# Research quadcopter for a camera-tracked flight hall

**Who needs it**
- A university flight-control group that tests its own control methods indoors, including flight after a propeller is lost.
- Students will fly it and crash it. The group wants its first aircraft early and will order in small batches.

**Goals**
- Volume: 20 a year.
- Payload: 200 g of experiment equipment, besides the battery.
- Hover: 20 minutes on one battery, without payload.
- Full lift: at least 1.8 times the weight with payload.
- Mass ready to fly, without payload: 600 g at most.
- Width in any direction, propellers included: 600 mm at most, to fit the storage crates.

**Knocks and repair**
- The frame survives a half-metre fall onto a mat that gives 50 mm. Propellers may break.
- A broken arm can be changed at the bench while the other arms and the central electronics stay in place.

**It must work with**
- The group's battery packs: three-cell lithium polymer, 11.1 V, 2.1 Ah, 102 x 34 x 21 mm, 160 g, with a two-pole T plug.
- The hall's cameras, which track three retroreflective balls of at least 25 mm. The three distances between their centres must differ from each other by at least 5 mm.
- A 2.4 GHz ground station that sends turn rates and thrust. The operator can stop the motors by radio, and can cut the power by hand on the ground.
- Sensors for experiments, which need at least two spare 5 V sockets.

**Environment**
- A dry, heated hall with nets and floor mats.

**Making**
- The maker is a small prototype workshop for metal and electronics.
- It can pay for no moulds or dies, and it cannot cut carbon-fibre sheet.

## Design

**1. Loads first**

I design for 500 g ready to fly, so 700 g with payload, or 6.9 N. Each of four rotors then carries 1.7 N in hover.

The fall sets the frame's strength. The mean force is 0.5 kg x 9.81 x 0.55 m / 0.05 m = 54 N. A springy mat peaks at about twice that, so I take 110 N, shared by two arms at 55 N each.

**2. Propeller size: crate against battery**

I choose 200 mm propellers on a 340 mm motor diagonal. Neighbouring tips pass 40 mm apart, and the aircraft is 540 mm across.

- 254 mm propellers with the same gap need a 416 mm diagonal and reach 670 mm. They miss the crate.
- 152 mm propellers need about 55 W x 200/152 = 72 W to hover. Twenty minutes then takes 24 Wh, and the pack holds 11.1 x 2.1 = 23.3 Wh.

At my 55 W budget, 20 minutes takes 18.3 Wh.

**3. Direct drive**

Full thrust is 3.8 N a rotor at 7,400 rpm and 0.064 N m. A 1,000 rpm/V outrunner gives 9.55 mN m per ampere, so 0.067 N m at the controller's 7 A limit, before losses. That margin is thin. On 11.1 V its no-load speed is 11,100 rpm, so no gearing is needed. The motor is bought whole, with its bearings, and balanced.

Bought moulded nylon propellers sit on a printed PA12 drive plate. Flats on the motor's boss turn the plate, and two pegs turn the propeller. One nylon nut releases it.

**4. Arms: thin skins set apart**

Each arm has two 0.5 mm skins of aluminium 7075-T6, bonded 4.5 mm apart on a cedar core. The fall load acts 114 mm beyond the point where the cage lets go of the arm. Skin stress there is 55 x 114 / 5.0 / (16.6 x 0.5) = 151 MPa, against a yield of about 500 MPa.

A solid aluminium strip of equal stiffness would be 4.2 mm thick and weigh about 2.5 times as much per length.

Cedar would crush at the root, so a phenolic block fills the first 32 mm. Turned aluminium sleeves take the motor screws' clamping. The outline is symmetrical, so one skin serves top and bottom of all four arms.

**5. A cage of upright ribs takes the bending**

The obvious layout screws the arms to a flat plate. At the root screws the fall moment is 55 x 130 = 7,150 N mm. A 1 mm plate about 17 mm wide there would see over 2,000 MPa. It would have to be over 3 mm thick to stay below yield, and would still need legs and a guard for the electronics.

So each arm gets an upright rib of 1.5 mm aluminium 6061-T6, 92.5 mm high, whose throat grips the arm. I estimate 130 MPa in the rib, still to be tested. The same rib is a foot and a guard for the electronics.

A leg on each rib puts its foot 61 mm from the centre. Feet right under the cage would stand only about 26 mm out. The line between two of them would pass 18 mm from the centre, and the aircraft would tip easily. With the legs it passes 43 mm out. A fall on two feet puts 55 N on each, 17 mm outside the leg's root: 55 x 17 / 32 = 29 MPa. At the arm's root screws that load brings 55 x 14 = 770 N mm, about a ninth of what the arm brings.

The ribs slot into three plates. The centre and floor plates are 1 mm. The top plate is 1.5 mm, because a tongue on it takes two cable ties. At 50 N each they give 375 N mm on 2.25 mm³, or 167 MPa. In 1 mm sheet that would be 375 MPa, above yield.

**6. Pack low, electronics above it**

The pack lies on the floor plate between the ribs, with about 0.85 mm each side. A bent end stop, a foam pad and a lengthwise strap hold it. At 10 g the pack pushes the stop with 0.16 x 98 = 16 N.

The power board hangs under the centre plate. The adapter board stands above it and makes 5 V and 3.3 V. The flight board, with the gyroscopes, plugs in on top. Two radios sit on foam above that.

**7. Three balls that cannot be confused**

Two 31 mm balls ride on 4 mm carbon tubes tied under the arm tips. A 29 mm ball sits on a 6 mm tube on top of the cage. The tubes are bought to length.

With both side balls at the same x, two of the distances would differ by less than 5 mm, so I offset the balls. Their centres lie 277, 158 and 152 mm apart.

**8. Wiring**

- Supply: AWG14 for 28 A. Arm leads are AWG20 and motor phases AWG22, for up to 7 A a motor.
- Each arm lead is taped to its rib. A tie on the power board relieves the supply lead.
- The T plug hangs outside the cage and is the hand disconnect.
- Only the logic supply has a fuse. The controllers limit flight current. They cannot stop a short in a lead crushed in a crash, so the supply lead needs a fuse of about 30 A by the T plug. This protection is missed. Still to be worked out are a fuse that carries 28 A for seconds but blows before an AWG20 arm lead burns, a holder for it in the 54 mm of stiff lead between tie and plug, and its weight.

**Making, at 20 a year**

- Ribs, plates and skins: laser-cut. Plates and skins are anodised. Ribs and plates are tumbled. The skins are too thin for that, so the router breaks their outer rims.
- Floor plate: one bend, with a 3 mm inside radius.
- Cores and root blocks: routed. Markers: turned from foam and taped.
- Drive plates: printed, since a mould cannot be justified.
- Pads and wedge: laser-cut foam.
- Motor controllers and the three central boards: FR4, with their surface-mount parts reflow-soldered.

**Assembly**

1. Bond each arm with its core, block and sleeves, then bond in its rib.
2. Build the boards onto the centre plate. Solder the supply and arm leads while the power board is open.
3. Slide in the first arm, set the top and floor plates into its rib, then slide in the other three. Bond the top and floor slots, and fit each arm's root screws as it goes in.
4. Fit motors and controllers, and solder their leads.
5. Tie on the marker rods. Slide in the pack and strap it. To fly a payload, hold a nut on each of the floor plate's two ears from the side, and screw the payload's plate up into them.
6. Check the directions of turn, then fit the propellers.

To change an arm, take out the pack, cut the arm's marker ties, free its leads from the rib and the controller, remove two screws and warm the two plate bonds. Arm and rib pull straight out.

**Check against the brief**

- **Payload, 200 g:** met. Feet right under the cage would leave only 3.5 mm under the floor plate, or 2.5 mm under the strap, so the legs reach 20 mm lower. A 1 mm aluminium plate, 62 x 24 mm, hangs there on two nylon screws, with four holes for ties or M3 screws. It leaves 19.5 mm for equipment, or 17.5 mm under its screw heads. At the peak of the fall, 220 m/s², the equipment loads it with 44 N: 44 x 52 / 4 = 572 N mm on 4 mm³, or 143 MPa. The plate weighs about 4 g and comes off with the payload. The mat gives 50 mm, so in a fall the equipment lands on it too and must stand that.
- **Hover, 20 minutes:** to be tested; 18.3 of 23.3 Wh at 55 W. At 541 g it would be about 62 W and 20.6 Wh. At 547 g it would be about 63 W and 21.0 Wh, nine tenths of the pack. The rest must stay in it at landing, so all that is still added for good may weigh 6 g at most.
- **Lift, 1.8 times:** met on paper at 15.2 / 6.9 = 2.2. The target itself needs 3.1 N and about 0.052 N m a rotor, so it holds even if motor losses use up the thin torque margin at 3.8 N.
- **Mass, 600 g:** met at the 500 g design mass. A piece-by-piece estimate gives about 541 g, still under the limit; weigh the first one. Lift is then 2.1 times the weight.
- **Width, 600 mm:** met at 540 mm.
- **Fall:** arm stress has margin; the whole frame is to be tested. A foot that is also dragged sideways misses this: it reaches yield, and bends with the payload aboard, so the legs must get thicker. With the payload aboard, the load rises to 77 N an arm and the skin stress to about 211 MPa, still below yield.
- **Arm change:** to be tested. The other arms stay screwed to the centre plate, but heat spreads through the small top plate and may soften their bonds too.
- **Battery and T plug:** met. The 34 mm pack has 35.7 mm between the ribs, and pack and strap take 22 of 22.9 mm in height. The supply lead ends in the matching two-pole T plug.
- **Markers:** met. The smallest difference is 6.6 mm, and a rod that slides 4 mm could use up the spare. Blade tips also pass over one side ball, so cameras directly above see it interrupted. Each side tube therefore needs two collars, glued on against the inner sides of its two ties, and the group must say whether enough cameras see that ball from the side.
- **Radio control and stop:** provided; to be tested, the stop on a lost link first and with the propellers off. **Hand disconnect:** met with the motors stopped. While they turn, a hand would have to pass between or under bare propellers, so the radio stop comes first.
- **Spare sockets:** met, with three.
- **Flight after a lost propeller:** to be tested empty, missed with payload. Two opposite rotors lift 7.6 N, against 4.9 N empty but 6.9 N with payload, which leaves little for control. At 547 g the payload and its plate make it 7.4 N, within 3% of all they lift. That takes 3.7 N and 0.062 N m from each, above the motor's rated 0.05 N m. Before release this needs stronger motors and controllers, or the group's word that such flights carry no payload.
- **Volume and tooling:** met; no moulds or dies.
- **Early first aircraft:** not shown; the open changes and the bought parts still need dates.
- **Dry, heated hall:** suits the open boards and painted cedar, so nothing is sealed.

**Trade-offs, and what must change**

- I estimate 14 N/mm at the motor. With about 47 g there, the arm's first bending mode is near 87 Hz. At 547 g, hover is at about 73 Hz empty but 86 Hz with full payload, right at that mode. A smooth hover with payload is therefore missed, and a thicker core alone cannot mend it. One millimetre more lifts the mode to 104 Hz, but that is the speed of two rotors carrying the empty aircraft after a lost propeller, and it adds 6.6 g. To lie 20% above full speed, 123 Hz, the core needs 3.5 mm more and adds 23 g. Still to be worked out is a stiffer arm of nearly the same mass, or weight saved elsewhere, starting from the mode measured on the first arm. Balance still matters, and vibration needs an early test with the payload on.
- The legs cost about 6 g and are thin across. A fall that also drags a foot sideways with half its load puts 27.5 x 38 / 4.2 = 249 MPa on the leg's root. At one corner the fall's own 29 MPa adds to that and makes 278 MPa, just above the yield of about 275 MPa, so the foot may bend a little. With the payload aboard it would be about 389 MPa, and the foot would bend. That misses the half-metre fall. A root 2 mm thick would see 249 x (1.5/2)² + 29 x 1.5/2 = 162 MPa, or 243 MPa at 751 g with payload. Its added weight must fit in the 6 g that the hover time leaves.
- The propellers have no guards. Four 220 mm rims, even as light as the marker tube, would add about 24 g and still let a hand in from below. So nobody may be inside the nets while the propellers turn, and the flight board must stop all four motors when either radio has brought no valid command for 0.3 s. They must stay stopped until the operator arms them again. If the flight board itself falls silent, each controller must stop its motor after 0.1 s. A stop in flight drops the aircraft, and from above half a metre the frame may break.

The model that follows has none of these yet: stiffer arms, thicker legs, the side tubes' collars and the supply fuse. I release it only once all four are in, the side ball's view and payload flight after a lost propeller are settled as above, and the stop on a lost link has passed its test.

design.py (build123d, millimetres) builds the pieces and their assembly, and ends with product, the parts list, where each made piece names the folder of its shop programs. Its other words: bodies: what moves as one, the first standing still; joins: how the copies of a body hold; joints: a tree, each at 0 in the pose drawn; order: each copy with the way it comes from, and how far; show: about six seconds of the product at work; carries: the load of its use; yearly: how many are made in a year; spec: the ratings, loads, sizes and flows of such a product; drives: what moves each axis; tools: tool points with their payload; balances: it walks, flies, swims or balances; harnesses: wires and cables with their ends, holds and runs, cut to length. Part 1 of 2:

FILE: design.py
"""Laboratory quadcopter: four sandwich arms on a slotted light-alloy cage, with three tracking markers."""
from math import cos, radians, sin, sqrt, tan

from build123d import *


# Layout. Heights count from the deck, the top of the arms; r runs out along an arm and s across it.
DECK = 57
MOTOR_R = 170
ARM_ANGLES = (-45, 45, 135, 225)  # front, left, rear, right
BLADE_ANGLES = (-56, 12, -50, -45)
SPINS = (-1, 1, -1, 1)  # 1: anticlockwise from above

# Arm: two skins bonded with epoxy to a light core and a hard root block, lined up by pins in the screw holes.
ARM_T = 5.5
SKIN_T, SKIN_CHAMFER, BLOCK_END = 0.5, 0.2, 68
CORE_T = ARM_T - 2 * SKIN_T
ARM_ROOT, ARM_TIP = 36, 188.5
ARM_SIDE = [(ARM_ROOT, 7, 2), (41, 9.5, 8), (53, 9.5, 20), (62, 8.3, 30), (149, 7, 30), (172, 19, 12), (183.5, 16.5, 7)]  # r, s, corner radius
ARM_TIP_ROUND = 30
ROOT_SCREWS = [(47, 5), (47, -5)]
MOTOR_SCREW_S = 8  # M3 at 16 mm, the usual pattern of 22 mm stators
MOTOR_SCREWS = [(MOTOR_R, MOTOR_SCREW_S), (MOTOR_R, -MOTOR_SCREW_S)]
CLIP_RELIEF_D = 7
TIE_HOLE_R, TIE_HOLE_S, TIE_HOLE_D = 180, 9, 3.5
TIE_HOLES = [(TIE_HOLE_R, TIE_HOLE_S), (TIE_HOLE_R, -TIE_HOLE_S)]
SLIT_W = 1.75
ARM_SLIT_END = 55.5
SLEEVE_HOLE_D, SLEEVE_D, SLEEVE_CHAMFER = 5, 4.9, 0.3
M3_CLEAR, M2_CLEAR = 3.4, 2.4  # ISO 273, medium
M3_WASHER_T, M2_WASHER_T = 0.5, 0.3  # ISO 7089
TAPE_FROM, TAPE_TO, TAPE_T = 82, 118, 0.15

RIB_T, PLATE_T = 1.5, 1
TOP_T = RIB_T  # the top plate's tongue bears the pull of two ties
SLOT_PLAY, THROAT_PLAY = 0.25, 0.6  # filled with epoxy; the throat also takes the arm's two bond lines
RIB_TOP, RIB_BROW, RIB_NOSE_R, RIB_CHIN_R, RIB_THROAT_R = 35.5, 29, 63, 60, 55
BAY_R = 26
TOP_Z, FLOOR_Z = 31.5, -33.5
TOP_SEAT_R, CENTRE_SEAT_R, FLOOR_SEAT_R = 14, 43, 28.5  # where rib and plate bottom in each other's slots
SLOT_H, TOP_SLOT_H = PLATE_T + SLOT_PLAY, TOP_T + SLOT_PLAY
RIB_OUTLINE = [  # r, z, corner radius
    (8, RIB_TOP, 1), (33, RIB_TOP, 20), (RIB_NOSE_R, 3.2, 3), (RIB_NOSE_R, 0, 0.8), (RIB_THROAT_R, 0, 0),
    (RIB_THROAT_R, -ARM_T - THROAT_PLAY, 0), (RIB_CHIN_R, -ARM_T - THROAT_PLAY, 0.5), (RIB_CHIN_R, -7.5, 2), (48, -19.7, 6),
    (65, -DECK, 1.5), (58.5, -DECK, 1.5), (39.5, -28.4, 4), (31, -37, 12),  # the leg
    (20.5, -37, 1.5), (20.5, FLOOR_Z, 0.8), (BAY_R, FLOOR_Z, 0), (BAY_R, -10, 3), (37, -8.5, 3), (37, SLOT_H, 0),
    (33.5, SLOT_H, 0.5), (38.5, 5, 4), (39, 12, 8), (30, 25.5, 12), (23, RIB_BROW, 6), (10, RIB_BROW, 1),
    (10, TOP_Z + TOP_SLOT_H, 0), (8, TOP_Z + TOP_SLOT_H, 0.8)]
RIB_WINDOWS = [
    [(31.8, 26.3, 1), (34.6, 28.4, 1), (42, 20.6, 1), (38.8, 17.8, 1)],
    [(40.6, 15.4, 1.2), (43.8, 18.4, 1.2), (51.2, 9.8, 1.5), (45.4, 7.2, 1.5)],
    [(45, SLOT_H, 0.5), (49.5, 6, 1), (53, SLOT_H, 0.5)],
    [(39.5, -11, 1.5), (50.5, -11, 1.2), (46, -16.4, 1.5), (33, -16.4, 1.2)]]

# Plates: half the length of a side, and how far its ends and its hollow middle lie from the centre
CENTRE_SIDE = (39, 43.5, 35.5)
TOP_SIDE = (10, 15, 13)
FLOOR_SIDE = (20, 26, 22)
PLATE_CORNER = 1
CENTRE_WINDOW, FLOOR_WINDOW, WINDOW_ROUND = 36, 20, 4
TOP_HOLE_D = 10
TRAY_W, TRAY_WINDOW, TRAY_WINDOW_Y = 27, (15, 18), 35  # the floor plate runs on under the whole pack
STOP_H, STOP_BEND_R = 10, 3  # the pack's end stop
STRAP_SLOT, STRAP_BAR = (21.5, 2.5), 3

# Payload plate: screwed under two ears of the floor plate, clear of the strap; it comes off with the payload
MOUNT_X, EAR_W, MOUNT_GAP = 26, 9, 3
MOUNT_PLATE, MOUNT_HOLES = (62, 24), (32, 16)
MOUNT_Z = FLOOR_Z - MOUNT_GAP - PLATE_T

# Motor: 28 mm outrunner with a 22 x 6 stator, bought whole and balanced
SHAFT_D, SHAFT_BOTTOM, SHAFT_TOP, THREAD_FROM, SHAFT_CHAMFER = 3, -2.5, 32, 24.5, 0.35
M3_PITCH = 0.5
BEARING_D, BEARING_W, INNER_RING_D, OUTER_RING_BORE = 8, 4, 4.5, 6.5  # 693ZZ
BALLS, BALL_D, BALL_TRACK_R, SHIELD_T, SHIELD_BORE = 7, 1.6, 2.75, 0.3, 4.9
SHIM_BORE, SHIM_D, SHIM_T = 3.1, 4.5, 0.5
CLIP_GROOVE_D, CLIP_D, CLIP_T, CLIP_GROOVE_W, CLIP_MOUTH = 2.3, 6, 0.6, 0.65, 1.94  # DIN 6799 2.3
BASE_D, BASE_T, BASE_CHAMFER = 23, 4, 0.8
FOOT_D, FOOT_T = 24.5, 1
SHOULDER_D, TUBE_D, TUBE_TOP, TUBE_BORE, LEAD_IN = 12, 9.95, 14, 6.8, 0.3
NOTCH_W, NOTCH_R = 6.4, 6.3  # way out for the leads
BASE_VENT_D, BASE_VENT_R, BASE_VENT_ANGLES = 3, 8.5, (-42, 0, 42, 135, 225)
STATOR_D, STATOR_BORE, STATOR_Z, STATOR_H, TEETH = 22, 10, 6, 6, 12
YOKE_D, TOOTH_W, SHOE_T, SLOT_MOUTH = 13, 1.6, 0.8, 1.3
COIL_FROM, COIL_TO, COIL_WIDTHS, END_TURN = 6.7, 9.8, (3.3, 4.9), 1.4
TAIL_W, TAIL_T, TAIL_Z, TAIL_FROM, TAIL_TO = 5.2, 2.2, 2.4, 8, 11.5
POLES, AIR_GAP, MAGNET_ARC = 14, 0.4, 20
BELL_D, RING_BORE, RING_Z, RING_TOP, BELL_TOP, BELL_CHAMFER = 28, 26, 5, 13.5, 16, 0.8
SPIGOT_D, RECESS_D = 25.95, 24
RECESS_Z = TUBE_TOP + SHIM_T
BOSS_D, BOSS_FLATS, COLLAR_TOP, BOSS_TOP = 10, 7, 16.5, 20
VENTS, VENT_D, VENT_R = 6, 4.5, 8.8

# Propeller: stock size 8 x 4.5 in moulded nylon, bought in balanced pairs. The drive plate is printed to suit its hub.
DRIVER_L, DRIVER_W, DRIVER_T, PRINT_PLAY = 29, 17, 2.5, 0.3
PEG_X, PEG_D, PEG_H, PEG_HOLE_D = 7.5, 2, 2, 2.4  # under the hub at any angle, so a propeller that misses them stands proud
HUB_Z = COLLAR_TOP + DRIVER_T
HUB_H, HUB_FOOT, HUB_HEAD, HUB_BORE, HUB_ROUND = 7, (12, 8.5), (9, 5.6), 3.05, 1
POCKET_PLAY = 0.5
TRAILING_EDGE = 0.3
CAMBER = 0.045  # of the chord: about 3.8 N at 7400 rpm, and hover at 4200
BLADE = [  # radius, chord, thickness, blade angle, leading edge ahead of the axis and above the hub's foot
    (6, 8, 3.4, 12, 3.9, 4.9), (14, 12.5, 3, 27, 5.3, 6.1), (22, 19.5, 2.4, 32, 7, 6.5), (32, 24, 2, 29, 8.3, 6.7),
    (45, 23, 1.8, 21, 8.5, 6.6), (60, 20, 1.6, 16, 7.6, 6.5), (75, 16.5, 1.4, 13, 6, 6.4), (88, 12.8, 1.2, 11, 4.2, 6.3),
    (96, 9, 1.1, 10, 2.3, 6.1), (100, 4.5, 1, 10, 0, 5.8)]
NUT_AF, NUT_H = 5.5, 2.4  # ISO 4032 M3

# Boards
PCB_T = 1.6
STACK_PITCH, STACK_HOLE_D, SPACER_D = 44, 2.4, 4.5
POWER_W, POWER_CORNER_R, POWER_GAP = 66, 35, 1
RELIEF_X, RELIEF_Y, RELIEF_SPAN, RELIEF_D = 29, 8, 11, 3  # holes for a tie round the supply lead
ADAPTER_W, ADAPTER_ROUND, ADAPTER_GAP = 50, 3, 3
ADAPTER_Z = PLATE_T + ADAPTER_GAP
FLIGHT_W, FLIGHT_L, FLIGHT_ROUND, FLIGHT_PITCH, FLIGHT_HOLE_D, STANDOFF_H = 36, 50, 2, 30, 3.2, 7
STUD_L, STANDOFF_TAP = 5, 5.5
FLIGHT_Y = (FLIGHT_L - FLIGHT_W) / 2
FLIGHT_Z = ADAPTER_Z + PCB_T + STANDOFF_H
FLIGHT_TOP = FLIGHT_Z + PCB_T
BUS_Y, BUS_PITCH, BUS_COLUMNS, BUS_HOLE_D = -14, 2, 10, 0.8
PORT_PITCH, PORT_INSET = 14, 0.8
GH_PITCH, GH_ENDS, GH_DEPTH, GH_H, GH_WALL = 1.25, 4.5, 4.05, 4.25, 1.3  # JST GH, without its contacts
LINK_Y, RECEIVER_SOCKET_X = -6, 5  # sockets on the right and the far edge
PIN_W, PIN_TAIL, PIN_DEPTH, HEADER_H, SOCKET_H = 0.5, 2.4, 4, 2, 4.3
ESC_R, ESC_L, ESC_W, ESC_T, ESC_ROUND = 99, 62, 14, 1, 1
ESC_TAPE_T = 0.5  # as large as the board, to keep its bare ends off the skin
FILM_T, FILM_GRIP = 0.2, 0.04
ESC_WRAP = [(-23, 2.8), (16.5, 2.8), (19, 3.9), (23, 3.9)]  # along the board, height inside; both ends stay bare for the soldering iron
ESC_Z = -ARM_T - ESC_TAPE_T - FILM_T

# Radios: length, width, height inside the wrapping
DATA_RADIO, DATA_RADIO_AT = (30, 23, 4), (8.5, -9.5, 21)
DATA_RADIO_LEAN, LEAN_AXIS_ANGLE = 20, 27
RECEIVER, RECEIVER_AT = (26, 14, 4), (-3, 26)
RADIO_PCB_T = 1
WEDGE_W, WEDGE_X, WEDGE_FROM, WEDGE_TO = 8, -1.5, -1, 8  # from the middle of the radio
RECEIVER_PAD = (20, 10, 2)
RADIO_TIE_X = 12.5
RADIO_TAIL, RADIO_TAIL_S, RADIO_TAIL_ROUND = [(31.5, 16.5), (33, 21.5), (24.5, 28), (27.5, 30.5), (34, 27), (40.5, 20.5)], 3, 1.6  # r, z beside the front rib

# Battery
BATTERY_W, BATTERY_L, BATTERY_H, BATTERY_ROUND = 34, 102, 21, 2.5
CELLS, WRAP_T, BATTERY_LEAD_X = 3, 0.3, 12
BATTERY_PAD = (TRAY_W, BATTERY_L - 2 * STOP_BEND_R, 1)
STOP_PAD = (21, 6, 1)  # between the pack and its end stop
STOP_Y = -BATTERY_L / 2 - STOP_PAD[2]
BUFFER = (16, 36, 6)  # keeps the pack off the power board
BATTERY_Z = FLOOR_Z + PLATE_T + BATTERY_PAD[2]
STRAP_W, STRAP_T = 20, 1
PLUG_AT, PLUG_BODY, PLUG_BOOT, POLE_PITCH = (68, 32, -22), (7.5, 8, 13), (5, 5), 6  # T plug
CONTACT_T, CONTACT_L, CONTACT_W, CONTACT_GRIP = 1, 6, 4, 0.04
XH_PITCH, XH_BODY, XH_FLANGE, XH_KEY, XH_PIN_HOLE = 2.5, (10.7, 4.1, 7.5), (12.3, 0.8), (0.8, 0.7, 5), 1  # JST XHP-4
PLUG_PATCH, BALANCE_PLUG_Y = (10, 7, 2), 36  # the balance plug is parked on the pack's side for flight

# Markers: foam balls covered with gores of retroreflective tape, on stock pultruded carbon tube
ROD_D, ROD_WALL, ROD_L, ROD_Y, ROD_SHIFTS = 4, 0.5, 264, 137.4, (-6, 0)
ROD_TAPE_L = 33  # round each end, for the tie to bite into
ROD_END_D = ROD_D + 2 * TAPE_T
ROD_Z = -ARM_T - ROD_END_D / 2
REFLECTOR_T, LAP_ARC, ROD_LAPS, TOP_LAPS = 0.2, 3, (80, 260), (40, 130, 220, 310)
MARKER_D, MARKER_L, MARKER_NECK_D, MARKER_X = 31, 37, 6, (-2, 31)
TOP_ROD_D, TOP_ROD_WALL, TOP_ROD_L, TOP_ROD_FROM, TOP_ROD_ANGLE = 6, 1, 88, (-37.5, 2.5), -19.5
TOP_MARKER_D, TOP_NECK_L, TOP_NECK_D = 29, 16.5, 8
NECK_ROOT_ANGLE = 20
GLUE_GAP = 0.1
TIE_W, TIE_T, TIE_HEAD, TIE_TAIL = 2.5, 1, (4.2, 4.4, 3.4), 4.5
ROD_TIE_X = (TIE_HOLE_R - TIE_HOLE_S) / sqrt(2)
ROD_TIE_SPAN = 5.1
TOP_TIES = (21, 25.5, 55)  # along the top rod
TONGUE_FROM, TONGUE_TO, TIE_NOTCH = 19.5, 28.2, (15, 9)

# Places
deck = Pos(0, 0, DECK)
turned_over = Rot(180, 0, 0)
top_rod_line = Pos(*TOP_ROD_FROM) * Rot(0, 0, TOP_ROD_ANGLE)


def outline(corners, plane=Plane.XY):
    """A polygon of (x, y, corner radius)."""
    with BuildSketch(plane) as sketch:
        with BuildLine():
            Polyline(*[c[:2] for c in corners], close=True)
        make_face()
        for x, y, radius in corners:
            if radius:
                fillet(sketch.vertices().sort_by_distance((x, y, 0))[0], radius)
    return sketch.sketch


def half_section(points):
    """A turned piece's section of (diameter, z)."""
    return outline([(d / 2, z, 0) for d, z in points], Plane.XZ)


def square(pitch):
    return [(x * pitch / 2, y * pitch / 2) for x, y in ((1, -1), (1, 1), (-1, 1), (-1, -1))]


def arm_outline():
    return outline([(r, -s, c) for r, s, c in ARM_SIDE] + [(ARM_TIP, 0, ARM_TIP_ROUND)] + ARM_SIDE[::-1])


def star_plate(side, seat_r):
    """Four hollow sides, and a slit for a rib in each corner."""
    half, end, middle = side
    with BuildSketch() as sketch:
        with BuildLine():
            for turn in range(0, 360, 90):
                a, b, c, d = (Vector(*p).rotate(Axis.Z, turn) for p in ((-half, -end), (0, -middle), (half, -end), (end, -half)))
                ThreePointArc(a, b, c)
                Line(c, d)
        make_face()
        fillet(sketch.vertices(), PLATE_CORNER)
        with PolarLocations(seat_r, 4, 45):
            Rectangle(end, SLIT_W, align=(Align.MIN, Align.CENTER), mode=Mode.SUBTRACT)
    return sketch.sketch


ON_FACE = (Align.CENTER, Align.CENTER, Align.MIN)
UNDER_FACE = (Align.CENTER, Align.CENTER, Align.MAX)


# Frame
def arm_plan(motor_hole_d):
    with BuildSketch() as plan:
        add(arm_outline())
        with Locations((ARM_ROOT, 0)):
            SlotOverall(2 * (ARM_SLIT_END - ARM_ROOT), SLIT_W, mode=Mode.SUBTRACT)
        for places, d in ((ROOT_SCREWS, M3_CLEAR), (MOTOR_SCREWS, motor_hole_d), ([(MOTOR_R, 0)], CLIP_RELIEF_D), (TIE_HOLES, TIE_HOLE_D)):
            with Locations(*places):
                Circle(d / 2, mode=Mode.SUBTRACT)
    return plan.sketch


def make_arm_skin():
    """The rim of its outer face is broken; the bonded face ends flush with the core."""
    with BuildPart() as skin:
        extrude(arm_plan(M3_CLEAR), SKIN_T, dir=(0, 0, 1))
        chamfer(skin.faces().sort_by(Axis.Z)[-1].outer_wire().edges(), SKIN_CHAMFER)
    return skin.part


def arm_filling(keep):
    with BuildPart() as filling:
        extrude(arm_plan(SLEEVE_HOLE_D), CORE_T, dir=(0, 0, -1))
        split(bisect_by=Plane.YZ.offset(BLOCK_END), keep=keep)
    return filling.part


def make_arm_core():
    return arm_filling(Keep.TOP)


def make_root_block():
    return arm_filling(Keep.BOTTOM)


def make_crush_sleeve():
    with BuildPart() as sleeve:
        Cylinder(SLEEVE_D / 2, CORE_T, align=UNDER_FACE)
        chamfer(sleeve.edges().sort_by(Axis.Z)[0], SLEEVE_CHAMFER)
        Hole(M3_CLEAR / 2)
    return sleeve.part


def make_cage_rib():
    with BuildPart() as rib:
        extrude(outline(RIB_OUTLINE), RIB_T, dir=(0, 0, 1))
        for window in RIB_WINDOWS:
            extrude(outline(window), RIB_T, dir=(0, 0, 1), mode=Mode.SUBTRACT)
        with BuildSketch():
            with Locations((TOP_SEAT_R, TOP_Z)):
                Rectangle(TOP_SEAT_R, TOP_SLOT_H, align=(Align.MAX, Align.MIN))
            with Locations((CENTRE_SEAT_R, 0), (FLOOR_SEAT_R, FLOOR_Z)):
                Rectangle(TOP_SEAT_R, SLOT_H, align=(Align.MAX, Align.MIN))
        extrude(amount=RIB_T, mode=Mode.SUBTRACT)
    return rib.part


def make_centre_plate():
    with BuildPart() as plate:
        extrude(star_plate(CENTRE_SIDE, CENTRE_SEAT_R), PLATE_T)
        with BuildSketch():
            RectangleRounded(CENTRE_WINDOW, CENTRE_WINDOW, WINDOW_ROUND)
            with Locations((RELIEF_X, RELIEF_Y)):
                SlotCenterToCenter(RELIEF_SPAN, TIE_HOLE_D, rotation=90)
        extrude(amount=PLATE_T, mode=Mode.SUBTRACT)
        with PolarLocations(0, 4, 45), Locations(*ROOT_SCREWS):
            Hole(M3_CLEAR / 2)
        with Locations(*square(STACK_PITCH)):
            Hole(M2_CLEAR / 2)
    return plate.part


def make_top_plate():
    with BuildPart() as plate:
        extrude(star_plate(TOP_SIDE, TOP_SEAT_R), TOP_T)
        with BuildSketch(), Locations(top_rod_line * Pos(TONGUE_FROM, 0)):
            RectangleRounded(*TIE_NOTCH, PLATE_CORNER / 2)
        extrude(amount=TOP_T, mode=Mode.SUBTRACT)
        with BuildSketch():  # the tongue that the top rod is tied to
            with Locations(top_rod_line * Pos((TONGUE_FROM + TONGUE_TO) / 2, 0)):
                RectangleRounded(TONGUE_TO - TONGUE_FROM, TOP_ROD_D, PLATE_CORNER)
        extrude(amount=TOP_T)
        Hole(TOP_HOLE_D / 2)
    return plate.part


def floor_plan(near):
    """The floor plate from above, its tray cut off square at y = near."""
    slot_y = (BATTERY_L + STRAP_SLOT[1]) / 2
    far = BATTERY_L / 2 + STRAP_SLOT[1] + STRAP_BAR
    with BuildSketch() as plan:
        add(star_plate(FLOOR_SIDE, FLOOR_SEAT_R))
        with Locations((0, near)):
            Rectangle(TRAY_W, far - near, align=(Align.CENTER, Align.MIN))
        fillet(plan.vertices().filter_by(lambda v: abs(abs(v.X) - TRAY_W / 2) < 0.01 and v.Y > near + 1), STRAP_BAR)
        SlotOverall(2 * MOUNT_X + EAR_W, EAR_W)  # the ears
        with Locations((MOUNT_X, 0), (-MOUNT_X, 0)):
            Circle(M3_CLEAR / 2, mode=Mode.SUBTRACT)
        RectangleRounded(FLOOR_WINDOW, FLOOR_WINDOW, WINDOW_ROUND, mode=Mode.SUBTRACT)
        with Locations((0, TRAY_WINDOW_Y), (0, -TRAY_WINDOW_Y)):
            RectangleRounded(*TRAY_WINDOW, WINDOW_ROUND, mode=Mode.SUBTRACT)
        with Locations((0, slot_y)):
            RectangleRounded(*STRAP_SLOT, PLATE_CORNER / 2, mode=Mode.SUBTRACT)
    return plan.sketch


def make_floor_plate():
    end, outer_r = STOP_Y, STOP_BEND_R + PLATE_T
    root = end + outer_r
    with BuildPart() as plate:
        extrude(floor_plan(root), PLATE_T)
        stop = [(root, 0, 0), (root, PLATE_T, 0), (end, PLATE_T, STOP_BEND_R), (end, STOP_H, 0), (end - PLATE_T, STOP_H, 0), (end - PLATE_T, 0, outer_r)]
        extrude(outline(stop, Plane.YZ), TRAY_W / 2, both=True)
        fillet(plate.edges().filter_by(Axis.Y).group_by(Axis.Z)[-1], STRAP_BAR)
    return plate.part


def make_payload_plate():
    with BuildPart() as plate:
        with BuildSketch():
            RectangleRounded(*MOUNT_PLATE, WINDOW_ROUND)
        extrude(amount=PLATE_T)
        with Locations((MOUNT_X, 0), (-MOUNT_X, 0)):
            Hole(M3_CLEAR / 2)
        with GridLocations(*MOUNT_HOLES, 2, 2):
            Hole(TIE_HOLE_D / 2)
    return plate.part


def make_front_tape():
    (r0, s0, _), (r1, s1, _) = ARM_SIDE[3:5]
    with BuildPart() as tape:
        for grow, mode in ((TAPE_T, Mode.ADD), (0, Mode.SUBTRACT)):
            for r in (TAPE_FROM, TAPE_TO):
                half = s0 + (s1 - s0) * (r - r0) / (r1 - r0)
                with BuildSketch(Plane.YZ.offset(r)), Locations((0, -ARM_T)):
                    Rectangle(2 * (half + grow), ARM_T + grow, align=(Align.CENTER, Align.MIN))
            loft(mode=mode)
    return tape.part


# Motor
def make_motor_base():
    upper_seat = TUBE_TOP - BEARING_W
    with BuildPart() as base:
        revolve(half_section([
            (BEARING_D + 2 * LEAD_IN, 0), (FOOT_D, 0), (FOOT_D, FOOT_T), (BASE_D, FOOT_T), (BASE_D, BASE_T - BASE_CHAMFER),
            (BASE_D - 2 * BASE_CHAMFER, BASE_T), (SHOULDER_D, BASE_T), (SHOULDER_D, STATOR_Z), (TUBE_D, STATOR_Z),
            (TUBE_D, TUBE_TOP - LEAD_IN), (TUBE_D - 2 * LEAD_IN, TUBE_TOP), (BEARING_D + 2 * LEAD_IN, TUBE_TOP),
            (BEARING_D, TUBE_TOP - LEAD_IN), (BEARING_D, upper_seat), (TUBE_BORE, upper_seat), (TUBE_BORE, BEARING_W),
            (BEARING_D, BEARING_W), (BEARING_D, LEAD_IN)]), Axis.Z)
        with BuildSketch():
            with Locations((0, MOTOR_SCREW_S), (0, -MOTOR_SCREW_S)):
                Circle(SHAFT_D / 2)  # M3
            with Locations(*[Rot(0, 0, a) * Pos(BASE_VENT_R, 0) for a in BASE_VENT_ANGLES]):
                Circle(BASE_VENT_D / 2)
            with Locations((-BASE_D, 0)):
                SlotOverall(2 * (BASE_D - NOTCH_R), NOTCH_W)
        extrude(amount=BASE_T, mode=Mode.SUBTRACT)
    return base.part


def make_stator():
    shoe_r = STATOR_D / 2 - SHOE_T / 2
    with BuildPart() as core:
        with BuildSketch(Plane.XY.offset(STATOR_Z)):
            Circle(STATOR_D / 2)
            Circle(STATOR_D / 2 - SHOE_T, mode=Mode.SUBTRACT)
            with PolarLocations(shoe_r, TEETH, 180 / TEETH):
                Rectangle(2 * SHOE_T, SLOT_MOUTH, mode=Mode.SUBTRACT)
            with PolarLocations(shoe_r / 2, TEETH):
                Rectangle(shoe_r, TOOTH_W)
            Circle(YOKE_D / 2)
            Circle(STATOR_BORE / 2, mode=Mode.SUBTRACT)
        extrude(amount=STATOR_H)
    return core.part


def make_winding():
    middle, foot = STATOR_Z + STATOR_H / 2, STATOR_Z - END_TURN
    with BuildPart() as coil:
        for r, width in zip((COIL_FROM, COIL_TO), COIL_WIDTHS):
            with BuildSketch(Plane.YZ.offset(r)), Locations((0, middle)):
                RectangleRounded(width, STATOR_H + 2 * END_TURN, END_TURN)
        loft()
        with Locations((0, 0, middle)):
            Box(STATOR_D, TOOTH_W, STATOR_H, mode=Mode.SUBTRACT)
    with BuildPart() as winding:
        with BuildSketch(Plane.XY.offset(foot + END_TURN / 4)):  # the wires that cross from coil to coil
            Circle(TAIL_FROM - END_TURN / 4)
            Circle(COIL_FROM + END_TURN / 4, mode=Mode.SUBTRACT)
        extrude(amount=END_TURN / 2)
        with PolarLocations(0, TEETH):
            add(coil.part)
        low, high = TAIL_Z - TAIL_T / 2, TAIL_Z + TAIL_T / 2
        tail = [(-TAIL_FROM, foot + END_TURN / 2, 0), (-TAIL_FROM, low, 1.5), (-TAIL_TO, low, 0), (-TAIL_TO, high, 0),
                (-TAIL_FROM - END_TURN, high, 0.5), (-TAIL_FROM - END_TURN, foot + END_TURN / 2, 0)]
        extrude(outline(tail, Plane.XZ), TAIL_W / 2, both=True)
    return winding.part


def ring(bore, outside, height):
    with BuildPart() as part:
        Cylinder(outside / 2, height, align=ON_FACE)
        Hole(bore / 2)
    return part.part


def make_bearing_inner_ring():
    with BuildPart() as inner:
        add(ring(SHAFT_D, INNER_RING_D, BEARING_W))
        with Locations((0, 0, BEARING_W / 2)):
            Torus(BALL_TRACK_R, 0.52 * BALL_D, mode=Mode.SUBTRACT)
    return inner.part


def make_bearing_outer_ring():
    with BuildPart() as outer:
        add(ring(SHIELD_BORE, BEARING_D, BEARING_W))
        with Locations((0, 0, BEARING_W / 2)):
            Cylinder(OUTER_RING_BORE / 2, BEARING_W - 2 * SHIELD_T, mode=Mode.SUBTRACT)
            with PolarLocations(BALL_TRACK_R, BALLS):
                Sphere(BALL_D / 2)
    return outer.part


def make_shim():
    return ring(SHIM_BORE, SHIM_D, SHIM_T)


def make_e_clip():
    with BuildPart() as clip:
        with BuildSketch():
            Circle(CLIP_D / 2)
            Circle(CLIP_GROOVE_D / 2, mode=Mode.SUBTRACT)
            Rectangle(CLIP_D, CLIP_MOUTH, align=(Align.MIN, Align.CENTER), mode=Mode.SUBTRACT)
        extrude(amount=CLIP_T)
    return clip.part


def make_shaft():
    with BuildPart() as shaft:
        with Locations((0, 0, SHAFT_BOTTOM)):
            Cylinder(SHAFT_D / 2, SHAFT_TOP - SHAFT_BOTTOM, align=ON_FACE)
        chamfer(shaft.edges().filter_by(GeomType.CIRCLE), SHAFT_CHAMFER)
        with BuildSketch(Plane.XY.offset(-SHIM_T)):
            Circle(SHAFT_D)
            Circle(CLIP_GROOVE_D / 2, mode=Mode.SUBTRACT)
        extrude(amount=-CLIP_GROOVE_W, mode=Mode.SUBTRACT)
    return shaft.part


def make_bell():
    foot = STATOR_Z + STATOR_H
    with BuildPart() as bell:
        revolve(half_section([
            (SHAFT_D, RECESS_Z), (RECESS_D, RECESS_Z), (RECESS_D, foot), (SPIGOT_D - 2 * LEAD_IN, foot), (SPIGOT_D, foot + LEAD_IN),
            (SPIGOT_D, RING_TOP), (BELL_D, RING_TOP), (BELL_D, BELL_TOP - BELL_CHAMFER), (BELL_D - 2 * BELL_CHAMFER, BELL_TOP),
            (BOSS_D, BELL_TOP), (BOSS_D, BOSS_TOP - LEAD_IN), (BOSS_D - 2 * LEAD_IN, BOSS_TOP), (SHAFT_D, BOSS_TOP)]), Axis.Z)
        with BuildSketch(Plane.XY.offset(COLLAR_TOP)), PolarLocations(BOSS_FLATS / 2, 2, 90):
            Rectangle(BOSS_D, BOSS_D, align=(Align.MIN, Align.CENTER))
        extrude(amount=BOSS_TOP - COLLAR_TOP, mode=Mode.SUBTRACT)
        with Locations((0, 0, BELL_TOP)), PolarLocations(VENT_R, VENTS):
            Hole(VENT_D / 2)
    return bell.part


def make_flux_ring():
    with BuildPart() as flux_ring:
        with Locations((0, 0, RING_Z)):
            Cylinder(BELL_D / 2, RING_TOP - RING_Z, align=ON_FACE)
        chamfer(flux_ring.edges().sort_by(Axis.Z)[0], LEAD_IN)
        Hole(RING_BORE / 2)
    return flux_ring.part


def make_magnet():
    bore = STATOR_D + 2 * AIR_GAP
    with BuildPart() as magnet:
        revolve(half_section([(bore, STATOR_Z), (SPIGOT_D, STATOR_Z), (SPIGOT_D, STATOR_Z + STATOR_H), (bore, STATOR_Z + STATOR_H)]), Axis.Z, MAGNET_ARC)
    return magnet.part


# Propeller
def make_drive_plate():
    with BuildPart() as driver:
        with BuildSketch():
            Ellipse(DRIVER_L / 2, DRIVER_W / 2)
        extrude(amount=DRIVER_T)
        with BuildSketch():
            Circle((BOSS_D + PRINT_PLAY) / 2)
            Rectangle(DRIVER_L, BOSS_FLATS + PRINT_PLAY, mode=Mode.INTERSECT)
        extrude(amount=DRIVER_T, mode=Mode.SUBTRACT)
        with Locations((PEG_X, 0, DRIVER_T), (-PEG_X, 0, DRIVER_T)):
            Cylinder(PEG_D / 2, PEG_H, align=ON_FACE)
        chamfer(driver.edges().group_by(Axis.Z)[-1], LEAD_IN)
    return driver.part


def make_propeller_ccw():
    with BuildPart() as blade:
        for r, chord, thick, angle, ahead, above in BLADE:
            nose = 0.4 * thick
            aerofoil = [(1, TRAILING_EDGE), (0.65, 0.3 * TRAILING_EDGE + 0.7 * thick), (0.3, thick), (0.08, 0.8 * thick), (0, nose),
                        (0.08, 0.05 * thick), (0.3, 0), (0.65, 0), (1, 0)]
            arched = [Vector(-u * chord, v - nose + 4 * CAMBER * chord * u * (1 - u)) for u, v in aerofoil]
            points = [p.rotate(Axis.Z, angle) + Vector(ahead, above) for p in arched]
            with BuildSketch(Plane.YZ.offset(r)):
                with BuildLine():
                    add(Edge.make_spline(points, parameters=list(range(len(points)))))
                    Line(points[-1], points[0])
                make_face()
        loft()
    with BuildPart() as propeller:
        for z, radii in ((0, HUB_FOOT), (HUB_H, HUB_HEAD)):
            with BuildSketch(Plane.XY.offset(z)):
                Ellipse(*radii[::-1], rotation=90)
        loft()
        fillet(propeller.edges().sort_by(Axis.Z)[-1], HUB_ROUND)
        with PolarLocations(0, 2):
            add(blade.part)
        Cylinder((BOSS_D + POCKET_PLAY) / 2, BOSS_TOP - HUB_Z + POCKET_PLAY, align=ON_FACE, mode=Mode.SUBTRACT)
        with Locations((PEG_X, 0), (-PEG_X, 0)):
            Cylinder(PEG_HOLE_D / 2, PEG_H + POCKET_PLAY, align=ON_FACE, mode=Mode.SUBTRACT)
        Hole(HUB_BORE / 2)
    return propeller.part


def make_propeller_cw():
    with BuildPart() as propeller:
        add(make_propeller_ccw())
        mirror(about=Plane.XZ, mode=Mode.REPLACE)
    return propeller.part


# Boards
def bus_pins():
    return [(BUS_PITCH * (k - (BUS_COLUMNS - 1) / 2), BUS_Y + row * BUS_PITCH / 2) for k in range(BUS_COLUMNS) for row in (-1, 1)]


def relief_holes():
    """On the power board, which hangs upside down."""
    return [(RELIEF_X, side * RELIEF_SPAN / 2 - RELIEF_Y) for side in (-1, 1)]


def make_power_board():
    with BuildPart() as board:
        with BuildSketch():
            Rectangle(POWER_W, POWER_W)
            Rectangle(2 * POWER_CORNER_R, 2 * POWER_CORNER_R, rotation=45, mode=Mode.INTERSECT)
        extrude(amount=PCB_T)
        with Locations(*square(STACK_PITCH)):
            Hole(STACK_HOLE_D / 2)
        with Locations(*relief_holes()):
            Hole(RELIEF_D / 2)
    return board.part


def make_adapter_board():
    with BuildPart() as board:
        with BuildSketch():
            RectangleRounded(ADAPTER_W, ADAPTER_W, ADAPTER_ROUND)
        extrude(amount=PCB_T)
        for places, d in ((square(STACK_PITCH), STACK_HOLE_D), (square(FLIGHT_PITCH), FLIGHT_HOLE_D), (bus_pins(), BUS_HOLE_D)):
            with Locations(*places):
                Hole(d / 2)
    return board.part


def make_flight_board():
    with BuildPart() as board:
        with BuildSketch(), Locations((0, FLIGHT_Y)):
            RectangleRounded(FLIGHT_W, FLIGHT_L, FLIGHT_ROUND)
        extrude(amount=PCB_T)
        for places, d in ((square(FLIGHT_PITCH), FLIGHT_HOLE_D), (bus_pins(), BUS_HOLE_D)):
            with Locations(*places):
                Hole(d / 2)
    return board.part


def make_motor_controller():
    with BuildPart() as board:
        with BuildSketch():
            RectangleRounded(ESC_L, ESC_W, ESC_ROUND)
        extrude(amount=ESC_T)
    return board.part


def make_controller_sleeve():
    with BuildPart() as sleeve:
        for film, mode in ((FILM_T, Mode.ADD), (0, Mode.SUBTRACT)):
            half = ESC_W / 2 + (film or -FILM_GRIP)
            loft([outline([(-half, -film, film), (half, -film, film), (half, high + film, ESC_ROUND + film), (-half, high + film, ESC_ROUND + film)],
                          Plane.YZ.offset(x)).face() for x, high in ESC_WRAP], ruled=True, mode=mode)
    return sleeve.part


def make_bus_socket():
    with BuildPart() as socket:
        with Locations((0, BUS_Y)):
            Box(BUS_COLUMNS * BUS_PITCH, 2 * BUS_PITCH, SOCKET_H, align=ON_FACE)
        with Locations(*bus_pins()):
            Box(PIN_W, PIN_W, PIN_TAIL, align=UNDER_FACE)
            with Locations((0, 0, SOCKET_H)):
                Box(PIN_W, PIN_W, PIN_DEPTH, align=UNDER_FACE, mode=Mode.SUBTRACT)
    return socket.part


def make_bus_header():
    with BuildPart() as header:
        with Locations((0, BUS_Y)):
            Box(BUS_COLUMNS * BUS_PITCH, 2 * BUS_PITCH, HEADER_H, align=UNDER_FACE)
        with Locations((0, 0, PIN_TAIL)), Locations(*bus_pins()):
            Box(PIN_W, PIN_W, PIN_TAIL + HEADER_H + PIN_DEPTH, align=UNDER_FACE)
    return header.part


def port(pins):
    """A side-entry socket with its mouth at y = 0."""
    row = GH_PITCH * (pins - 1)
    with BuildPart() as housing:
        Box(row + GH_ENDS, GH_DEPTH, GH_H, align=(Align.CENTER, Align.MIN, Align.MIN))
        with BuildSketch(Plane.XZ), Locations((0, GH_H / 2)):
            Rectangle(row + GH_ENDS / 2, GH_H - 2 * GH_WALL)
        extrude(amount=GH_WALL - GH_DEPTH, mode=Mode.SUBTRACT)
    return housing.part


def make_four_pin_port():
    return port(4)


def make_six_pin_port():
    return port(6)


def radio(size):
    """A module: board, screening can and chip aerial."""
    length, width, height = size
    with BuildPart() as module:
        Box(length, width, RADIO_PCB_T, align=ON_FACE)
        with Locations((0.18 * length, 0)):
            Box(0.56 * length, 0.8 * width, height, align=ON_FACE)
        with Locations((-0.35 * length, 0)):
            Box(0.1 * length, 0.5 * width, height / 2, align=ON_FACE)
    return module.part


def radio_wrap(size):
    length, width, height = size
    with BuildPart() as wrap:
        for film, mode in ((FILM_T, Mode.ADD), (0, Mode.SUBTRACT)):
            half = width / 2 + (film or -FILM_GRIP)
            section = [(-half, -film, film), (half, -film, film), (half, height + film, height / 2 + film), (-half, height + film, height / 2 + film)]
            extrude(outline(section, Plane.YZ), length / 2, both=True, mode=mode)
    return wrap.part


def make_data_radio():
    return radio(DATA_RADIO)


def make_data_radio_sleeve():
    return radio_wrap(DATA_RADIO)


def make_receiver():
    return radio(RECEIVER)


def make_receiver_sleeve():
    return radio_wrap(RECEIVER)


def pad(length, width, thickness):
    with BuildPart() as part:
        with BuildSketch():
            RectangleRounded(length, width, PLATE_CORNER)
        extrude(amount=thickness)
    return part.part


def make_controller_tape():
    return pad(ESC_L, ESC_W, ESC_TAPE_T)


def make_receiver_pad():
    return pad(*RECEIVER_PAD)


def make_battery_pad():
    return pad(*BATTERY_PAD)


def make_stop_pad():
    return pad(*STOP_PAD)


def make_battery_buffer():
    return pad(*BUFFER)


def make_plug_patch():
    return pad(*PLUG_PATCH)


def make_radio_wedge():
    lean = radians(DATA_RADIO_LEAN)
    low, high = (DATA_RADIO_AT[2] - FLIGHT_TOP - FILM_T / cos(lean) + end * tan(lean) for end in (WEDGE_FROM, WEDGE_TO))
    with BuildPart() as wedge:
        extrude(outline([(WEDGE_FROM, 0, 0.5), (WEDGE_TO, 0, 0.5), (WEDGE_TO, high, 0.5), (WEDGE_FROM, low, 0.5)]), WEDGE_W)
    return wedge.part


# Battery
def cushion(inset, height):
    with BuildPart() as part:
        Box(BATTERY_W - 2 * inset, BATTERY_L - 2 * inset, height, align=ON_FACE)
        fillet(part.edges(), BATTERY_ROUND - inset)
    return part.part


def make_battery():
    """Three pouch cells, stuck face to face. Like all such packs it has no protection board."""
    cell_t = (BATTERY_H - 2 * WRAP_T) / CELLS
    with BuildPart() as battery:
        with Locations(*[(0, 0, WRAP_T + k * cell_t) for k in range(CELLS)]):
            add(cushion(WRAP_T, cell_t))
    return battery.part


def make_pack_wrap():
    with BuildPart() as wrap:
        add(cushion(0, BATTERY_H))
        with Locations((0, 0, WRAP_T)):
            add(cushion(WRAP_T, BATTERY_H - 2 * WRAP_T), mode=Mode.SUBTRACT)
        with Locations(Plane.XZ.offset(-BATTERY_L / 2)), Locations((BATTERY_LEAD_X, BATTERY_H / 2), (-BATTERY_LEAD_X, BATTERY_H / 2)):
            Box(POLE_PITCH, 2 * POLE_PITCH, 4 * WRAP_T, mode=Mode.SUBTRACT)
    return wrap.part


def make_strap():
    """Lengthwise round pack and tray: outside the end stop, and through the slot behind the pack."""
    end, top = BATTERY_L / 2, BATTERY_Z + BATTERY_H
    inside = outline([(end, FLOOR_Z, 0), (end, top, BATTERY_ROUND), (-end, top, BATTERY_ROUND),
                      (STOP_Y - PLATE_T, FLOOR_Z + STOP_H, 0), (STOP_Y - PLATE_T, FLOOR_Z, STOP_BEND_R + PLATE_T)])
    with BuildPart() as strap:
        with BuildSketch(Plane.YZ):
            add(inside)
            offset(amount=STRAP_T)
            add(inside, mode=Mode.SUBTRACT)
        extrude(amount=STRAP_W / 2, both=True)
    return strap.part


def t_plug(male):
    """Half a T plug, mating at y = 0, with its two boots behind it."""
    boot_d, boot_l = PLUG_BOOT
    with BuildPart() as plug:
        Box(*PLUG_BODY, align=(Align.CENTER, Align.MAX, Align.CENTER))
        fillet(plug.edges().filter_by(Axis.Y), PLATE_CORNER)
        with BuildSketch(Plane.XZ.offset(PLUG_BODY[1])), GridLocations(0, POLE_PITCH, 1, 2):
            Circle(boot_d / 2)
        extrude(amount=boot_l)
        with Locations(Pos(0, 0, POLE_PITCH / 2) * Rot(0, 90, 0), Pos(0, 0, -POLE_PITCH / 2)):  # plus is the bar of the T, so it goes in one way only
            if male:
                Box(CONTACT_T, CONTACT_L, CONTACT_W, align=(Align.CENTER, Align.MIN, Align.CENTER))
            else:
                Box(CONTACT_T - CONTACT_GRIP, CONTACT_L, CONTACT_W, align=(Align.CENTER, Align.MAX, Align.CENTER), mode=Mode.SUBTRACT)
    return plug.part


def make_supply_plug():
    return t_plug(male=True)


def make_battery_plug():
    return t_plug(male=False)


def make_balance_plug():
    """Its nose stands on z = 0, and its contacts lie shrouded behind the pin holes."""
    _, thickness, length = XH_BODY
    with BuildPart() as plug:
        Box(*XH_BODY, align=ON_FACE)
        with Locations((0, 0, length)):
            Box(XH_FLANGE[0], thickness, XH_FLANGE[1], align=UNDER_FACE)
        with Locations((0, thickness / 2)), GridLocations(CELLS * XH_PITCH, 0, 2, 1):
            Box(*XH_KEY, align=(Align.CENTER, Align.MIN, Align.MIN))
        with GridLocations(XH_PITCH, 0, CELLS + 1, 1):
            Box(XH_PIN_HOLE, XH_PIN_HOLE, XH_KEY[2], align=ON_FACE, mode=Mode.SUBTRACT)
    return plug.part


# Markers
def make_marker_rod():
    return ring(ROD_D - 2 * ROD_WALL, ROD_D, ROD_L)


def make_rod_tape():
    return ring(ROD_D, ROD_END_D, ROD_TAPE_L)


def make_top_rod():
    return ring(TOP_ROD_D - 2 * TOP_ROD_WALL, TOP_ROD_D, TOP_ROD_L)


def neck_root(ball_d):
    """Radius and height at which a marker's neck leaves its ball."""
    return ball_d / 2 * sin(radians(NECK_ROOT_ANGLE)), ball_d / 2 * cos(radians(NECK_ROOT_ANGLE))


def rod_ball(inset):
    """Half a section of the ball with two necks, so far under the tape's face."""
    d, neck, end = MARKER_D - 2 * inset, MARKER_NECK_D / 2 - inset, MARKER_L / 2
    r, z = neck_root(d)
    with BuildSketch(Plane.XZ) as section:
        with BuildLine():
            ThreePointArc((r, -z), (d / 2, 0), (r, z))
            Polyline((r, z), (neck, end), (0, end), (0, -end), (neck, -end), (r, -z))
        make_face()
    return section.sketch


def top_ball(inset):
    """The same for the ball with one neck."""
    d = TOP_MARKER_D - 2 * inset
    r, z = neck_root(d)
    with BuildSketch(Plane.XZ) as section:
        with BuildLine():
            ThreePointArc((0, -d / 2), (d / 2, 0), (r, z))
            Polyline((r, z), (TOP_NECK_D / 2 - inset, TOP_NECK_L), (0, TOP_NECK_L), (0, -d / 2))
        make_face()
    return section.sketch


def make_rod_marker():
    with BuildPart() as marker:
        revolve(rod_ball(REFLECTOR_T), Axis.Z)
        Hole((ROD_D + GLUE_GAP) / 2)
    return marker.part


def make_top_marker():
    with BuildPart() as marker:
        revolve(top_ball(REFLECTOR_T), Axis.Z)
        Cylinder((TOP_ROD_D + GLUE_GAP) / 2, TOP_NECK_L, align=ON_FACE, mode=Mode.SUBTRACT)
    return marker.part


def reflector(ball, laps):
    """The tape on a ball, with a seam where it laps."""
    with BuildPart() as tape:
        revolve(ball(0), Axis.Z)
        for angle in laps:
            seam = split(ball(-REFLECTOR_T), Plane.YZ.offset(1), mode=Mode.PRIVATE)
            revolve(seam.rotate(Axis.Z, angle).faces(), Axis.Z, LAP_ARC)
        revolve(ball(REFLECTOR_T), Axis.Z, mode=Mode.SUBTRACT)
    return tape.part


def make_rod_marker_tape():
    return reflector(rod_ball, ROD_LAPS)


def make_top_marker_tape():
    return reflector(top_ball, TOP_LAPS)


def cable_tie(width, over, under, head_round, tail=0):
    """Drawn tight round a bundle that lies along X, from under to over its axis; the head stands on top."""
    with BuildPart() as tie:
        for band, mode in ((TIE_T, Mode.ADD), (0, Mode.SUBTRACT)):
            half = width / 2 + band
            loop = [(-half, -under - band, band), (half, -under - band, band), (half, over + band, head_round + band), (-half, over + band, head_round + band)]
            extrude(outline(loop, Plane.YZ), TIE_W / 2, both=True, mode=mode)
        with Locations((0, 0, over + TIE_T / 4)):
            Box(*TIE_HEAD, align=ON_FACE)
            Box(TIE_W, TIE_T, TIE_HEAD[2] + TIE_T + tail, align=ON_FACE)
    return tie.part


def make_rod_tie():
    return cable_tie(ROD_TIE_SPAN, ROD_END_D / 2, -ROD_Z, ROD_END_D / 2)


def top_tie(foot, tail=0):
    return cable_tie(TOP_ROD_D + GLUE_GAP, TOP_ROD_D / 2, RIB_TOP + TOP_ROD_D / 2 - foot, TOP_ROD_D / 2, tail)


def make_marker_tie():
    return top_tie(TOP_Z, TIE_TAIL)


def make_tongue_tie():
    return top_tie(TOP_Z)


def make_rib_tie():
    return top_tie(RIB_BROW)


def make_radio_tie():
    """Its tail is left long, and curls back beside the front rib."""
    _, width, height = DATA_RADIO
    beside_rib = Plane(radio_tie_place.inverse() * arms[0] * Plane.XZ.offset(RADIO_TAIL_S).location)
    with BuildPart() as tie:
        add(cable_tie(height + 2 * FILM_T, width / 2 + FILM_T, width / 2 + FILM_T, FILM_T))
        with BuildSketch(beside_rib):
            with BuildLine():
                FilletPolyline(*RADIO_TAIL, radius=RADIO_TAIL_ROUND)
                offset(amount=TIE_T / 2)
            make_face()
        extrude(amount=TIE_W / 2, both=True)
    return tie.part


# Standard parts
def screw(d, length, head_d, head_h, recess):
    with BuildPart() as part:
        Cylinder(head_d / 2, head_h, align=ON_FACE)
        fillet(part.edges().sort_by(Axis.Z)[-1], head_h * (0.8 if recess == "socket" else 0.4))
        Cylinder(d / 2, length, align=UNDER_FACE)
        chamfer(part.edges().sort_by(Axis.Z)[0], 0.12 * d)
        with BuildSketch(Plane.XY.offset(head_h)):
            if recess == "socket":
                RegularPolygon(d / 3, 6, major_radius=False)
            elif recess == "slot":
                Rectangle(2 * head_d, d / 4)
            else:
                Rectangle(d, d / 4)
                Rectangle(d / 4, d)
        extrude(amount=-head_h / 2, mode=Mode.SUBTRACT)
    return part.part


def hexagon(d, flats, height):
    with BuildPart() as part:
        with BuildSketch():
            RegularPolygon(flats / 2, 6, major_radius=False)
        extrude(amount=height)
        Hole(d / 2)
    return part.part


def make_root_screw():
    return screw(3, 10, 5.5, 2, "slot")


def make_board_screw():
    return screw(3, 6, 5.5, 2, "slot")


def make_motor_screw():
    return screw(3, 10, 5.7, 1.65, "socket")


def make_stack_screw():
    return screw(2, 12, 4, 1.6, "cross")


def make_nylon_nut():
    return hexagon(3, NUT_AF, NUT_H)


def make_stack_nut():
    return hexagon(2, 4, 1.6)


def make_standoff():
    with BuildPart() as standoff:
        add(hexagon(3, NUT_AF, STANDOFF_H))
        with Locations((0, 0, -STUD_L)):
            Cylinder(3 / 2, STUD_L + STANDOFF_H - STANDOFF_TAP, align=ON_FACE)
    return standoff.part


def make_motor_washer():
    return ring(3.2, 7, M3_WASHER_T)


def make_stack_washer():
    return ring(2.2, 5, M2_WASHER_T)


def make_upper_spacer():
    return ring(2.2, SPACER_D, ADAPTER_GAP)


def make_payload_spacer():
    return ring(3.2, 6, MOUNT_GAP)


def make_lower_spacer():
    return ring(2.2, SPACER_D, POWER_GAP)


arms = [deck * Rot(0, 0, a) for a in ARM_ANGLES]
skin_sides = (Pos(0, 0, SKIN_T - ARM_T) * turned_over, Pos(0, 0, -SKIN_T))
stators = [arm * Pos(MOTOR_R, 0) for arm in arms]
rotors = [Pos(stator.position) * Rot(0, 0, a) for stator, a in zip(stators, BLADE_ANGLES)]
controllers = [arm * Pos(ESC_R, 0, ESC_Z) * turned_over for arm in arms]
root_screws = [arm * Pos(*p) for arm in arms for p in ROOT_SCREWS]
motor_screws = [arm * Pos(*p) for arm in arms for p in MOTOR_SCREWS]
stack_screws = [deck * Pos(*p) for p in square(STACK_PITCH)]
mounts = [deck * Pos(x, 0, MOUNT_Z) for x in (MOUNT_X, -MOUNT_X)]
standoffs = [deck * Pos(*p) for p in square(FLIGHT_PITCH)]
bearing_heights = (0, TUBE_TOP - BEARING_W)
along_x = Rot(0, 90, 0)
rods = [deck * Pos(0, side * ROD_Y, ROD_Z) for side in (-1, 1)]
top_rod_axis = deck * Pos(0, 0, RIB_TOP + TOP_ROD_D / 2) * top_rod_line
lean_axis = deck * Pos(*DATA_RADIO_AT[:2]) * Rot(0, 0, LEAN_AXIS_ANGLE)
data_radio_place = lean_axis * Pos(0, 0, DATA_RADIO_AT[2]) * Rot(DATA_RADIO_LEAN, 0, 0) * Rot(0, 0, -LEAN_AXIS_ANGLE)
radio_tie_place = data_radio_place * Pos(RADIO_TIE_X, 0, DATA_RADIO[2] / 2) * Rot(90, 0, 0)
receiver_place = deck * Pos(*RECEIVER_AT, FLIGHT_TOP + RECEIVER_PAD[2] + FILM_T)
ports = deck * Pos(0, PORT_INSET - ADAPTER_W / 2, ADAPTER_Z + PCB_T)
plug_place = deck * Pos(*PLUG_AT)
patch_place = deck * Pos(-BATTERY_W / 2, BALANCE_PLUG_Y, BATTERY_Z + BATTERY_H / 2) * Rot(0, -90, 0)
balance_place = patch_place * Pos(0, -XH_BODY[2] / 2, PLUG_PATCH[2] + XH_BODY[1] / 2) * Rot(-90, 0, 180)

if __name__ == "__main__":
    skin, core, root_block, rib, crush_sleeve = make_arm_skin(), make_arm_core(), make_root_block(), make_cage_rib(), make_crush_sleeve()
    base, stator, winding, shaft, bell = make_motor_base(), make_stator(), make_winding(), make_shaft(), make_bell()
    flux_ring, magnet, shim, e_clip = make_flux_ring(), make_magnet(), make_shim(), make_e_clip()
    inner_ring, outer_ring = make_bearing_inner_ring(), make_bearing_outer_ring()
    driver, propeller_cw, propeller_ccw, nylon_nut = make_drive_plate(), make_propeller_cw(), make_propeller_ccw(), make_nylon_nut()
    controller, controller_sleeve, controller_tape = make_motor_controller(), make_controller_sleeve(), make_controller_tape()
    marker_rod, rod_tape, rod_tie = make_marker_rod(), make_rod_tape(), make_rod_tie()
    rod_marker, rod_marker_tape = make_rod_marker(), make_rod_marker_tape()
    root_screw, motor_screw, motor_washer = make_root_screw(), make_motor_screw(), make_motor_washer()
    stack_screw, stack_washer, stack_nut = make_stack_screw(), make_stack_washer(), make_stack_nut()
    upper_spacer, lower_spacer, standoff, board_screw = make_upper_spacer(), make_lower_spacer(), make_standoff(), make_board_screw()
    four_pin_port, payload_spacer = make_four_pin_port(), make_payload_spacer()
    assembly = Compound(children=[
        deck * make_centre_plate(),  # Centre plate-1
        deck * Pos(0, 0, TOP_Z) * make_top_plate(),  # Top plate-1
        deck * Pos(0, 0, FLOOR_Z) * make_floor_plate(),  # Floor plate-1
        *[p * Pos(0, RIB_T / 2) * Rot(90, 0, 0) * rib for p in arms],  # Cage rib
        *[p * side * skin for p in arms for side in skin_sides],  # Arm skin
        *[p * Pos(0, 0, -SKIN_T) * core for p in arms],  # Arm core
        *[p * Pos(0, 0, -SKIN_T) * root_block for p in arms],  # Root block
        *[p * Pos(0, 0, -SKIN_T) * crush_sleeve for p in motor_screws],  # Crush sleeve
        arms[0] * make_front_tape(),  # Front tape-1

        *[p * Pos(0, 0, PLATE_T) * root_screw for p in root_screws],  # Root screw
        *[p * Pos(0, 0, -ARM_T - NUT_H) * nylon_nut for p in root_screws],  # Root nut
        *[p * base for p in stators],  # Motor base
        *[p * stator for p in stators],  # Stator
        *[p * winding for p in stators],  # Winding
        *[p * Pos(0, 0, z) * outer_ring for p in stators for z in bearing_heights],  # Bearing outer ring
        *[p * Pos(0, 0, z) * inner_ring for p in rotors for z in bearing_heights],  # Bearing inner ring
        *[p * shaft for p in rotors],  # Motor shaft
        *[p * bell for p in rotors],  # Rotor bell
        *[rotors[k] * flux_ring for k in (0, 2, 3)],  # Flux ring
        rotors[1] * flux_ring,  # Black flux ring-1
        *[p * Rot(0, 0, 360 * k / POLES) * magnet for p in rotors for k in range(POLES)],  # Magnet
        *[p * Pos(0, 0, z) * shim for p in rotors for z in (-SHIM_T, TUBE_TOP)],  # Shim washer
        *[p * Pos(0, 0, -SHIM_T - CLIP_T) * e_clip for p in rotors],  # E-clip
        *[p * Pos(0, 0, -ARM_T - M3_WASHER_T) * motor_washer for p in motor_screws],  # Motor washer
        *[p * Pos(0, 0, -ARM_T - M3_WASHER_T) * turned_over * motor_screw for p in motor_screws],  # Motor screw, thread lock
        *[p * Pos(0, 0, COLLAR_TOP) * driver for p in rotors],  # Drive plate
        *[p * Pos(0, 0, HUB_Z) * propeller_cw for p in rotors[0::2]],  # Propeller CW
        *[p * Pos(0, 0, HUB_Z) * propeller_ccw for p in rotors[1::2]],  # Propeller CCW
        *[rotors[k] * Pos(0, 0, HUB_Z + HUB_H) * nylon_nut for k in (0, 2, 3)],  # Shaft nut
        rotors[1] * Pos(0, 0, HUB_Z + HUB_H) * nylon_nut,  # Black shaft nut-1
        *[p * controller for p in controllers],  # Motor controller
        *[p * controller_sleeve for p in controllers],  # Controller sleeve
        *[p * Pos(ESC_R, 0, -ARM_T - ESC_TAPE_T) * controller_tape for p in arms],  # Controller tape
        deck * Pos(0, 0, -POWER_GAP) * turned_over * make_power_board(),  # Power board-1
        deck * Pos(0, 0, ADAPTER_Z) * make_adapter_board(),  # Adapter board-1
        deck * Pos(0, 0, FLIGHT_Z) * make_flight_board(),  # Flight board-1
        deck * Pos(0, 0, ADAPTER_Z + PCB_T) * make_bus_socket(),  # Bus socket-1
        deck * Pos(0, 0, FLIGHT_Z) * make_bus_header(),  # Bus header-1
        *[ports * Pos(x, 0) * four_pin_port for x in (-PORT_PITCH, PORT_PITCH)],  # Four-pin port
        ports * make_six_pin_port(),  # Six-pin port-1
        *[p * Pos(0, 0, PLATE_T) * upper_spacer for p in stack_screws],  # Upper spacer
        *[p * Pos(0, 0, -POWER_GAP) * lower_spacer for p in stack_screws],  # Lower spacer
        *[p * Pos(0, 0, ADAPTER_Z + PCB_T) * stack_washer for p in stack_screws],  # Stack washer
        *[p * Pos(0, 0, ADAPTER_Z + PCB_T + M2_WASHER_T) * stack_screw for p in stack_screws],  # Stack screw, thread lock
        *[p * Pos(0, 0, -POWER_GAP - PCB_T) * turned_over * stack_nut for p in stack_screws],  # Stack nut
        *[p * Pos(0, 0, ADAPTER_Z + PCB_T) * standoff for p in standoffs],  # Standoff
        *[p * Pos(0, 0, ADAPTER_Z - NUT_H) * nylon_nut for p in standoffs],  # Standoff nut
        *[p * Pos(0, 0, FLIGHT_TOP) * board_screw for p in standoffs],  # Board screw
        lean_axis * Pos(WEDGE_X, 0, FLIGHT_TOP) * Plane.YZ.location * make_radio_wedge(),  # Radio wedge-1
        data_radio_place * make_data_radio(),  # Data radio-1
        data_radio_place * make_data_radio_sleeve(),  # Data radio sleeve-1
        radio_tie_place * make_radio_tie(),  # Radio tie-1
        deck * Pos(*RECEIVER_AT, FLIGHT_TOP) * make_receiver_pad(),  # Receiver pad-1
        receiver_place * make_receiver(),  # Receiver-1
